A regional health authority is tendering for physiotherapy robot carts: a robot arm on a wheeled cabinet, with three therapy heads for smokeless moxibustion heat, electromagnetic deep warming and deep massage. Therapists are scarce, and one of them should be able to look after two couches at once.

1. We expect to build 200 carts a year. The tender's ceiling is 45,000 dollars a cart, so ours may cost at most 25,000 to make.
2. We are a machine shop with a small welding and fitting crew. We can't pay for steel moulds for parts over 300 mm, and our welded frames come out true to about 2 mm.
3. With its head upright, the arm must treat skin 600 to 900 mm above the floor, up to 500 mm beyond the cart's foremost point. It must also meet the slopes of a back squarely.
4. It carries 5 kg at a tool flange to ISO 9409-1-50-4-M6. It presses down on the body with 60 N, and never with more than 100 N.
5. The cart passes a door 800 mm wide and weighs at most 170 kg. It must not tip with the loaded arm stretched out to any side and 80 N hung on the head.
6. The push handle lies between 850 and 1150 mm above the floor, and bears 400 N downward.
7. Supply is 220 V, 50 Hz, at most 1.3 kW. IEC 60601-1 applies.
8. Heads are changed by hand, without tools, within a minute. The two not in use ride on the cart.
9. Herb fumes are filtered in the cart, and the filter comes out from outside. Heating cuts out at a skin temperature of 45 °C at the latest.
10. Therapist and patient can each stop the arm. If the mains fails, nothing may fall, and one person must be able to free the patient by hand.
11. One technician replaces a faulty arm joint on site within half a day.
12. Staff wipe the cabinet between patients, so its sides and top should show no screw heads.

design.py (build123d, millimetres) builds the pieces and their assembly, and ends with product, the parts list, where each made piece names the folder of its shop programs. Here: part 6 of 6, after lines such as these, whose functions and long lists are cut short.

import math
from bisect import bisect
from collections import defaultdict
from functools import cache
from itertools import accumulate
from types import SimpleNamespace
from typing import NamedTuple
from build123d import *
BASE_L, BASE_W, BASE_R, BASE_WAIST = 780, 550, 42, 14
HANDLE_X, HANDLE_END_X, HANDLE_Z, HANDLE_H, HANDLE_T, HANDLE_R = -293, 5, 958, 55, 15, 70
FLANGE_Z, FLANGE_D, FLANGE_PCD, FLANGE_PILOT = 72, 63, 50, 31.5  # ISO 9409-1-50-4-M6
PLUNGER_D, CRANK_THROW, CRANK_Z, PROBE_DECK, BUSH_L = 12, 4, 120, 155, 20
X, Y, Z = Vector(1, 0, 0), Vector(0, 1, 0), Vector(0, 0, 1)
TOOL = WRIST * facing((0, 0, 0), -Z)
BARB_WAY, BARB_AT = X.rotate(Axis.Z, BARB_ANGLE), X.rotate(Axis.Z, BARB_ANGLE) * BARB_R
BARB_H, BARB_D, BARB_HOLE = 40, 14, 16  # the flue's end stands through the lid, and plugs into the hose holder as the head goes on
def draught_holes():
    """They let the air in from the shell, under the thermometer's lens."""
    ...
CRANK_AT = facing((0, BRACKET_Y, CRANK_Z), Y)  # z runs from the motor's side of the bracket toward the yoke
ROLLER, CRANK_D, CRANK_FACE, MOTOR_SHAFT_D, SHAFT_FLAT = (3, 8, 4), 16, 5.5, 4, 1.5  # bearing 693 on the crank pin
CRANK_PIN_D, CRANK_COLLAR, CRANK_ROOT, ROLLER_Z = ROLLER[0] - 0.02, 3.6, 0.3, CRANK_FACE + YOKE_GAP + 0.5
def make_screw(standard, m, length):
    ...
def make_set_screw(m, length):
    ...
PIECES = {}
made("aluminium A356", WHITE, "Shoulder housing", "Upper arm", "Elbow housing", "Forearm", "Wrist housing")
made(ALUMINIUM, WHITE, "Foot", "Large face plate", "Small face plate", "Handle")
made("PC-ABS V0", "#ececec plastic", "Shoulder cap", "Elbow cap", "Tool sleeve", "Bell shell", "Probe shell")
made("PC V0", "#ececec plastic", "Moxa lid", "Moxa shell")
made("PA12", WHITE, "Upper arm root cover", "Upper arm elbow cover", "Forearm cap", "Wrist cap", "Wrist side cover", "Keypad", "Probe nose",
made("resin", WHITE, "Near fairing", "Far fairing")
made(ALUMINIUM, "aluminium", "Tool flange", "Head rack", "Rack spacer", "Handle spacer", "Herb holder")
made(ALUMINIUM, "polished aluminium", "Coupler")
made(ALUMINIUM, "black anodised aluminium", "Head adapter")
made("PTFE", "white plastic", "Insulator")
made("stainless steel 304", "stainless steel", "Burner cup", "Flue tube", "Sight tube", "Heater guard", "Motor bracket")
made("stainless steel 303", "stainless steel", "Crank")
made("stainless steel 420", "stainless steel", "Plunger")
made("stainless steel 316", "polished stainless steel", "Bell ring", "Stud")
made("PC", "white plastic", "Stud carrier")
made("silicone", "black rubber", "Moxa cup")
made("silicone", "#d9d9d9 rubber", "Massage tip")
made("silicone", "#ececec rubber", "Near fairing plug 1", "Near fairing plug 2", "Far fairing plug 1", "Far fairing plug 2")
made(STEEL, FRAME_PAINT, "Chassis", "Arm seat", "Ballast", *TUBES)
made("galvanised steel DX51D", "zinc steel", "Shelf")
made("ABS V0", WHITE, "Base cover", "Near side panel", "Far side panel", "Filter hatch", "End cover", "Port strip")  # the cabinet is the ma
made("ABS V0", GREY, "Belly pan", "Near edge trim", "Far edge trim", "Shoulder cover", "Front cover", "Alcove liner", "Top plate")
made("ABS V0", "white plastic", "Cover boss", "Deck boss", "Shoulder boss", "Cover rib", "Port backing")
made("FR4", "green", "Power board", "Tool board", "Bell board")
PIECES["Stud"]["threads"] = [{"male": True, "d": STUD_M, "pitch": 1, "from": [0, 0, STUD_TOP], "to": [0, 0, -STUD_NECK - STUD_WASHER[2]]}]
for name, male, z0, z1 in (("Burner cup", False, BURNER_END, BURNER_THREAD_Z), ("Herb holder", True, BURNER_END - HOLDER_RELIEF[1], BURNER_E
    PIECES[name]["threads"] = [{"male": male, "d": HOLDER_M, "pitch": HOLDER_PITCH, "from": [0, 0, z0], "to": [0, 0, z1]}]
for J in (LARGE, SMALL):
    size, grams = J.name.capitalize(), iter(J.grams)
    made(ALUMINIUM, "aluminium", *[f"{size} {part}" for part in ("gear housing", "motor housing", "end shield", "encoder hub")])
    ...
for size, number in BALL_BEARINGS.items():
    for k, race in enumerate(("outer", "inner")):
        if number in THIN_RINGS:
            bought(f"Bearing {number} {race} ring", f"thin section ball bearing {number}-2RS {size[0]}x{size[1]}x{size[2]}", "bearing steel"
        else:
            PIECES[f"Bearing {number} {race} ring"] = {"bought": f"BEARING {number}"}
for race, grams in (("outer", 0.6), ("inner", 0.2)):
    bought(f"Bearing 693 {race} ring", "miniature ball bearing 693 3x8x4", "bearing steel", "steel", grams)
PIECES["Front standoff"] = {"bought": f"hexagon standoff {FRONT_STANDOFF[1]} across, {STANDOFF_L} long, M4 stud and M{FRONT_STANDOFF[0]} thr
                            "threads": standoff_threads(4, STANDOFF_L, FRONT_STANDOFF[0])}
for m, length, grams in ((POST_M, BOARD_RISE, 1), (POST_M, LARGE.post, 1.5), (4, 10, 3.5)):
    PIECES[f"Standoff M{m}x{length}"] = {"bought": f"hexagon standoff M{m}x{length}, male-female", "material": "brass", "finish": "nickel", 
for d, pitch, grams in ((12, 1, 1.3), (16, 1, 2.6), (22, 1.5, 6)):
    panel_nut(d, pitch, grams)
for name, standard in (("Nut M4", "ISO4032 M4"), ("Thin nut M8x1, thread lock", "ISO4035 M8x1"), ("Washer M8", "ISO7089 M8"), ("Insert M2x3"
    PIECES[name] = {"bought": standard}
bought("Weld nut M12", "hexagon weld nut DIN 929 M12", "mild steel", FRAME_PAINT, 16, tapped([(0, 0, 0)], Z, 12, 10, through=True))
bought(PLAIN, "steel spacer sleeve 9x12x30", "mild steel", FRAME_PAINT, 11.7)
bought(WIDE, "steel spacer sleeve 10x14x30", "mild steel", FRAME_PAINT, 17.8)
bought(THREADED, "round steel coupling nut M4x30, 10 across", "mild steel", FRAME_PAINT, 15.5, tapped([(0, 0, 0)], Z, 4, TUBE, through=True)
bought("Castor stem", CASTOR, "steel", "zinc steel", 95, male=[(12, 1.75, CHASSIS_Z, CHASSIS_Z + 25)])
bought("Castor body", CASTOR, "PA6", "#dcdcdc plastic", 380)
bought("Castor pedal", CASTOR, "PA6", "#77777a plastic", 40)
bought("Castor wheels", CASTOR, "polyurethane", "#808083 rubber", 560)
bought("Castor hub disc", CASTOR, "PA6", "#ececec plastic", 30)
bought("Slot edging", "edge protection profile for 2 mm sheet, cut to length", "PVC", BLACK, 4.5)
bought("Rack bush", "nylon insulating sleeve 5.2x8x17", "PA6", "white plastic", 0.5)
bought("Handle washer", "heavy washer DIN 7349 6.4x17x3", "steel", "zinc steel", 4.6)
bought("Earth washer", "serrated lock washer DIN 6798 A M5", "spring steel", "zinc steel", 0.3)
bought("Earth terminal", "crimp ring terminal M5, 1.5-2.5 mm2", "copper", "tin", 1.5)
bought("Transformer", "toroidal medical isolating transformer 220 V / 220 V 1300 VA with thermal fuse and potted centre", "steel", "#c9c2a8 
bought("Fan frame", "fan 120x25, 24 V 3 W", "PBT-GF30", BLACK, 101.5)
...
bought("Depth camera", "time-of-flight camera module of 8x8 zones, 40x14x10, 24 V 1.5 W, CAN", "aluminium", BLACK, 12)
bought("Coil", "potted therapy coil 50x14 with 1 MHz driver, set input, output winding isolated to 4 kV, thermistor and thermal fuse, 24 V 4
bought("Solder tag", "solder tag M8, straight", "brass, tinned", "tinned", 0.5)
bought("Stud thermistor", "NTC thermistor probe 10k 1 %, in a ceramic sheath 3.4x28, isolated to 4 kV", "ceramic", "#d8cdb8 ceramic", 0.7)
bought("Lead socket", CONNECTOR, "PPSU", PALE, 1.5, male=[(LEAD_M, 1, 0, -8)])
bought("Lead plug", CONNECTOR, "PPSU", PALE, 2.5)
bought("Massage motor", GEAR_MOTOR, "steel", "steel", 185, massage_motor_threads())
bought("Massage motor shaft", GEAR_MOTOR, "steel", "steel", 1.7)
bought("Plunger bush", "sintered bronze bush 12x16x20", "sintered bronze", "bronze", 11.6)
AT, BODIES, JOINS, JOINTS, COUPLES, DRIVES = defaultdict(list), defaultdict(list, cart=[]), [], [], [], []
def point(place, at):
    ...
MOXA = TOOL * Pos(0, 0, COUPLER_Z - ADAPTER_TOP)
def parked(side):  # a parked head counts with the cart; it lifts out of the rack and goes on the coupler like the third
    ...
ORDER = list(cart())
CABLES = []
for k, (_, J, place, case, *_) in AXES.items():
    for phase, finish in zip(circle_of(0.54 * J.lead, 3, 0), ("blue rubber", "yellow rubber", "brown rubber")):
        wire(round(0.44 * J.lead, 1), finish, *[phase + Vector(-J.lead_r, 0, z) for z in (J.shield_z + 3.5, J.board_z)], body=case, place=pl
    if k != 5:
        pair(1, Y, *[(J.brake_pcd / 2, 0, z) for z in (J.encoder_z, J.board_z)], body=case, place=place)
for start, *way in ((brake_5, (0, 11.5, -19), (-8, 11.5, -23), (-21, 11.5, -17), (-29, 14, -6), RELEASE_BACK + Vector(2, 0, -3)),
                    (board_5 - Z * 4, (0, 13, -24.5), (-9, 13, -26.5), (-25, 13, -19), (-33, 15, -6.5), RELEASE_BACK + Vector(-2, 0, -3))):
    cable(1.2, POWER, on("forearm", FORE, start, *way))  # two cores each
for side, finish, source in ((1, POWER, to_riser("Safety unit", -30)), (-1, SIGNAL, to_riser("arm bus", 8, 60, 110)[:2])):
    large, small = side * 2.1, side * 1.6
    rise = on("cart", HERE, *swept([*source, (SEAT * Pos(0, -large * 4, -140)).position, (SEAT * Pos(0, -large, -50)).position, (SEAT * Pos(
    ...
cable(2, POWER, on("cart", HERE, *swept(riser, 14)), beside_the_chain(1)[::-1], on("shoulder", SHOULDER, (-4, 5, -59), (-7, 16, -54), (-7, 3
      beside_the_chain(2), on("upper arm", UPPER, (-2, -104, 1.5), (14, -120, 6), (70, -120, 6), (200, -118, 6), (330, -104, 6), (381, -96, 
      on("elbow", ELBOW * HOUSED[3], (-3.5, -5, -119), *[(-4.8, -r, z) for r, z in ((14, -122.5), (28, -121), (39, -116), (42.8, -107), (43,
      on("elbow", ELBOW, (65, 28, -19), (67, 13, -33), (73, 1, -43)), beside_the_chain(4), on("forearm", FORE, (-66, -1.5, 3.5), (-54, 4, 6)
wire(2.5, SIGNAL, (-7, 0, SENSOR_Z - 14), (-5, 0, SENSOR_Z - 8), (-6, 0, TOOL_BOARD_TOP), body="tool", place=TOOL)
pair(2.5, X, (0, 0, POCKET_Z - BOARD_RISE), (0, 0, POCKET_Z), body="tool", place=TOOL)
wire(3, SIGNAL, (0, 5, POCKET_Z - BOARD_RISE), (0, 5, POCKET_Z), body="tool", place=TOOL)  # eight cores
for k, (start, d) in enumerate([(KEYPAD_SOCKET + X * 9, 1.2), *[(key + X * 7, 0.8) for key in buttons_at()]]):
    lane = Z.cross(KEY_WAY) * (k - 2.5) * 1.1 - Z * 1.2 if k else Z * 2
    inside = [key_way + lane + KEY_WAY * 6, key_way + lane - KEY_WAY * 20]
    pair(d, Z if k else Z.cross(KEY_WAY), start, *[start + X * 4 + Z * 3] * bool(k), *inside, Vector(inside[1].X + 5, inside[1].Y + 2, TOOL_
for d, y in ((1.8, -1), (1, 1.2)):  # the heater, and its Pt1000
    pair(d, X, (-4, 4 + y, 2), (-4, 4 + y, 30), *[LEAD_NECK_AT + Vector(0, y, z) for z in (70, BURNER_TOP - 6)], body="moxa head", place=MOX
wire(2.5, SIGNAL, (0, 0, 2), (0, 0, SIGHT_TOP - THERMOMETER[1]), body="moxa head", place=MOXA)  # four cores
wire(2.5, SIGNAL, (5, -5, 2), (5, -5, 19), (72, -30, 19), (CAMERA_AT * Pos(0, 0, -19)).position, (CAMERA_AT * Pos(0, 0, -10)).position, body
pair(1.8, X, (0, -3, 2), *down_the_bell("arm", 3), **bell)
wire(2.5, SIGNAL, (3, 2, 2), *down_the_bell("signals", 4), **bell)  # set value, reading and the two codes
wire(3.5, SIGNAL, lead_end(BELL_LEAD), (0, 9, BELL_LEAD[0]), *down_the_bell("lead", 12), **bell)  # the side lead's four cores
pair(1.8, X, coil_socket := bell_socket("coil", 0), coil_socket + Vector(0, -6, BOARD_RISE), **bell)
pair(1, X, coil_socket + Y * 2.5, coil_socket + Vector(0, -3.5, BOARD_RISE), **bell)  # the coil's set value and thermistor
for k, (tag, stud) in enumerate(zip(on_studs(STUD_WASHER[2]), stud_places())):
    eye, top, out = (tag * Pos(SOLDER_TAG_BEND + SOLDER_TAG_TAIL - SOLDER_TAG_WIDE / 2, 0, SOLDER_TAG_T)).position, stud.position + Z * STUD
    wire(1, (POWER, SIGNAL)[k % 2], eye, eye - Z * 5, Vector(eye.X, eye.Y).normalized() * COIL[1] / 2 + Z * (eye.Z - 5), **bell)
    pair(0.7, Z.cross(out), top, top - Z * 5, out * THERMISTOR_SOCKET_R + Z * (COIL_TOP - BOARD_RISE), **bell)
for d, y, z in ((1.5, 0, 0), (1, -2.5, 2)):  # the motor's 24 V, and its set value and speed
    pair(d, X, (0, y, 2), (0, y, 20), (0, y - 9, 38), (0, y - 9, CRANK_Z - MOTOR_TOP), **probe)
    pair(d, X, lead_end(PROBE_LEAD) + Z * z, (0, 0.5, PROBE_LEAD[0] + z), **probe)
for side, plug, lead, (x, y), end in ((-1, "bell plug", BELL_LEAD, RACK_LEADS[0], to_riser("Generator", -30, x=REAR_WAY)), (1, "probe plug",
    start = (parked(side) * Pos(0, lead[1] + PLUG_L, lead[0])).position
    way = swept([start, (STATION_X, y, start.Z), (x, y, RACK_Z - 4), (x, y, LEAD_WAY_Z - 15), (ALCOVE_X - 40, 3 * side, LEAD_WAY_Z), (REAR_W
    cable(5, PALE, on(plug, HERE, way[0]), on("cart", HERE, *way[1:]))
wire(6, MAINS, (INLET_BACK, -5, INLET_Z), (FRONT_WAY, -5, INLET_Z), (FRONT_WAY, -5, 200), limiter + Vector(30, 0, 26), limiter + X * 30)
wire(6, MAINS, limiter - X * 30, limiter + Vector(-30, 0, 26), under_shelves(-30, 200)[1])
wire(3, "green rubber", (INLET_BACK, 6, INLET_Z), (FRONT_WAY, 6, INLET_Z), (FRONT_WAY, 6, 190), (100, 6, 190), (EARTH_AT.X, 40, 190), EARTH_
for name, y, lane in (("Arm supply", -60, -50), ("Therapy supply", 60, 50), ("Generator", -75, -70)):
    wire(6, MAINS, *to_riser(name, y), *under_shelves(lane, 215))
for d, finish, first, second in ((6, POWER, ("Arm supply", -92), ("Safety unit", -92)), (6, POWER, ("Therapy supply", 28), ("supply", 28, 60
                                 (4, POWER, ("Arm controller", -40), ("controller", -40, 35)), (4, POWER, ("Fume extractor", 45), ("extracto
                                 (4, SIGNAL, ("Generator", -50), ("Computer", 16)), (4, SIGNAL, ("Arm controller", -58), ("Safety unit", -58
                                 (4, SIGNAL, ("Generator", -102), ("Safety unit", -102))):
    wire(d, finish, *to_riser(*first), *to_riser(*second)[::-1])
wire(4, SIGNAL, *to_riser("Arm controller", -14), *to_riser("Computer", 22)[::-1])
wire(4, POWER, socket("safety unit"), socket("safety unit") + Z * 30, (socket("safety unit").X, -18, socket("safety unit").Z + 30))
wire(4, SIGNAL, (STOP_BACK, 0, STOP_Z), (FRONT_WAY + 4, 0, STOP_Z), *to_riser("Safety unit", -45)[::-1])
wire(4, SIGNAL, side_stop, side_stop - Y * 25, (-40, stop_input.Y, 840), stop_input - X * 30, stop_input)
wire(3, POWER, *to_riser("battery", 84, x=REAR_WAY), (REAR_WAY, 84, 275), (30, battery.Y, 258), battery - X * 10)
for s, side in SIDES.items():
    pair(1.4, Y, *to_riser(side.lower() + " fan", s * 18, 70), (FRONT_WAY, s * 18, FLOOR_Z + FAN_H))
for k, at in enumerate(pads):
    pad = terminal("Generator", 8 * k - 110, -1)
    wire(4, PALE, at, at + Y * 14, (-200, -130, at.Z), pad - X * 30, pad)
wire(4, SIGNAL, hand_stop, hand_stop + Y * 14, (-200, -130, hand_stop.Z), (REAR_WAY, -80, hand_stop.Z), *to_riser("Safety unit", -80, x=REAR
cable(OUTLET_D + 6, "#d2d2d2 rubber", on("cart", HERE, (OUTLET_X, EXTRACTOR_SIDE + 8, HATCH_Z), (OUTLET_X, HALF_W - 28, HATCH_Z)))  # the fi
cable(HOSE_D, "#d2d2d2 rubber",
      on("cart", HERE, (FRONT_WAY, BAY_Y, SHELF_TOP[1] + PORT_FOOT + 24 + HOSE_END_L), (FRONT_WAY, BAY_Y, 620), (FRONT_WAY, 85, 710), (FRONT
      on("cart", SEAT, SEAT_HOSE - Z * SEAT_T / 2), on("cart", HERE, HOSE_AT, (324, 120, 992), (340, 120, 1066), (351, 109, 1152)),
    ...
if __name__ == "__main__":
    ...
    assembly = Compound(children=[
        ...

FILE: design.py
        *[at * make_screw("ISO4762", 4, 20) for at in AT["Cap screw M4x20, thread lock"]],  # Cap screw M4x20, thread lock
        *[at * make_screw("ISO4762", 2.5, 10) for at in AT["Cap screw M2.5x10, thread lock"]],  # Cap screw M2.5x10, thread lock
        *[at * make_screw("ISO4762", 2.5, 6) for at in AT["Cap screw M2.5x6"]],  # Cap screw M2.5x6
        *[at * make_screw("ISO4762", 4, 25) for at in AT["Cap screw M4x25, thread lock"]],  # Cap screw M4x25, thread lock
        *[at * make_screw("ISO4762", 4, 12) for at in AT["Cap screw M4x12, thread lock"]],  # Cap screw M4x12, thread lock
        *[at * make_screw("ISO4762", 3, 10) for at in AT["Cap screw M3x10, thread lock"]],  # Cap screw M3x10, thread lock
        *[at * make_screw("ISO4762", 2, 10) for at in AT["Cap screw M2x10, thread lock"]],  # Cap screw M2x10, thread lock
        *[at * make_screw("ISO4762", 2, 8) for at in AT["Cap screw M2x8, thread lock"]],  # Cap screw M2x8, thread lock
        *[at * make_screw("ISO4762", 2, 12) for at in AT["Cap screw M2x12, thread lock"]],  # Cap screw M2x12, thread lock
        *[at * make_screw("ISO4762", 3, 18) for at in AT["Cap screw M3x18, thread lock"]],  # Cap screw M3x18, thread lock
        *[at * make_screw("ISO10642", 2, 4) for at in AT["Countersunk screw M2x4"]],  # Countersunk screw M2x4
        *[at * make_screw("ISO10642", 3, 8) for at in AT["Countersunk screw M3x8"]],  # Countersunk screw M3x8
        *[at * make_screw("ISO4762", 6, 16) for at in AT["Cap screw M6x16, thread lock"]],  # Cap screw M6x16, thread lock
        *[at * make_screw("ISO4762", 5, 30) for at in AT["Cap screw M5x30, thread lock"]],  # Cap screw M5x30, thread lock
        *[at * make_screw("ISO10642", 2, 5) for at in AT["Countersunk screw M2x5"]],  # Countersunk screw M2x5
        *[at * make_screw("ISO4762", 8, 25) for at in AT["Cap screw M8x25, thread lock"]],  # Cap screw M8x25, thread lock
        *[at * make_screw("ISO10642", 3, 6) for at in AT["Countersunk screw M3x6"]],  # Countersunk screw M3x6
        *[at * make_screw("SEMS", 5, 10) for at in AT["Washer screw M5x10"]],  # Washer screw M5x10
        *[at * make_screw("ISO4762", 3, 8) for at in AT["Cap screw M3x8"]],  # Cap screw M3x8
        *[at * make_screw("ISO7380", 3, 6) for at in AT["Button screw M3x6"]],  # Button screw M3x6
        *[at * make_screw("TAPPING", 2.9, 13) for at in AT["Tapping screw 2.9x13"]],  # Tapping screw 2.9x13
        *[at * make_screw("ISO4762", 3, 8) for at in AT["Cap screw M3x8, thread lock"]],  # Cap screw M3x8, thread lock
        AT["Set screw M3x5, thread lock"][0] * make_set_screw(3, 5),  # Set screw M3x5, thread lock-1
        *[at * make_screw("TAPPING", 2.9, 9.5) for at in AT["Tapping screw 2.9x9.5"]],  # Tapping screw 2.9x9.5
        *[at * make_screw("TAPPING", 2.9, 19) for at in AT["Tapping screw 2.9x19"]],  # Tapping screw 2.9x19
        *[at * make_screw("ISO7380", 3, 8) for at in AT["Button screw M3x8"]],  # Button screw M3x8
    ])

    product = {
        "name": "Physiotherapy robot cart",
        "yearly": 200,
        "pieces": PIECES,
        "bodies": dict(BODIES),
        "joins": JOINS,
        "joints": JOINTS,
        "couples": COUPLES,
        "loops": [{"between": ["plunger", "crank"], "type": "slot", "at": point(parked(1) * CRANK_AT, (CRANK_THROW, 0, ROLLER_Z + ROLLER[2] / 2)), "axis": [0, 1, 0], "along": [1, 0, 0]}],
        "drives": DRIVES,
        "tools": [{"on": "Tool flange-1", "at": point(TOOL, (0, 0, FLANGE_Z)), "payload_kg": 5}],  # sensor, coupler and head are part of the 5 kg
        "cables": CABLES,
        "order": ORDER,
        "show": [{"move": {"shoulder": -14, "elbow": -6, "wrist bend": 8}, "seconds": 1.2},
                 {"move": {"base": 25, "forearm roll": -20, "tool roll": 90}, "seconds": 1.3},
                 {"move": {"base": -25, "forearm roll": 20, "tool roll": -90, "massage crank": 1440}, "seconds": 2},
                 {"move": {"base": 0, "shoulder": 0, "elbow": 0, "forearm roll": 0, "wrist bend": 0, "tool roll": 0}, "seconds": 1.5}],
        "spec": {"grams": 150000, "size": [None, BASE_W, None], "volts": 220, "watts": 1300, "hot": {"Heater-1": 300},
                 "flows": [{"of": "air", "in": point(MOXA, draught_holes()[0].at + draught_holes()[0].way), "out": point(MOXA, BARB_AT - Z * (BARB_H - 2)), "bore": 1.5}],
                 "loads": [{"on": "Handle-1", "newtons": 400, "way": [0, 0, -1], "at": [HANDLE_X, 0, HANDLE_Z + HANDLE_H]}]},
    }
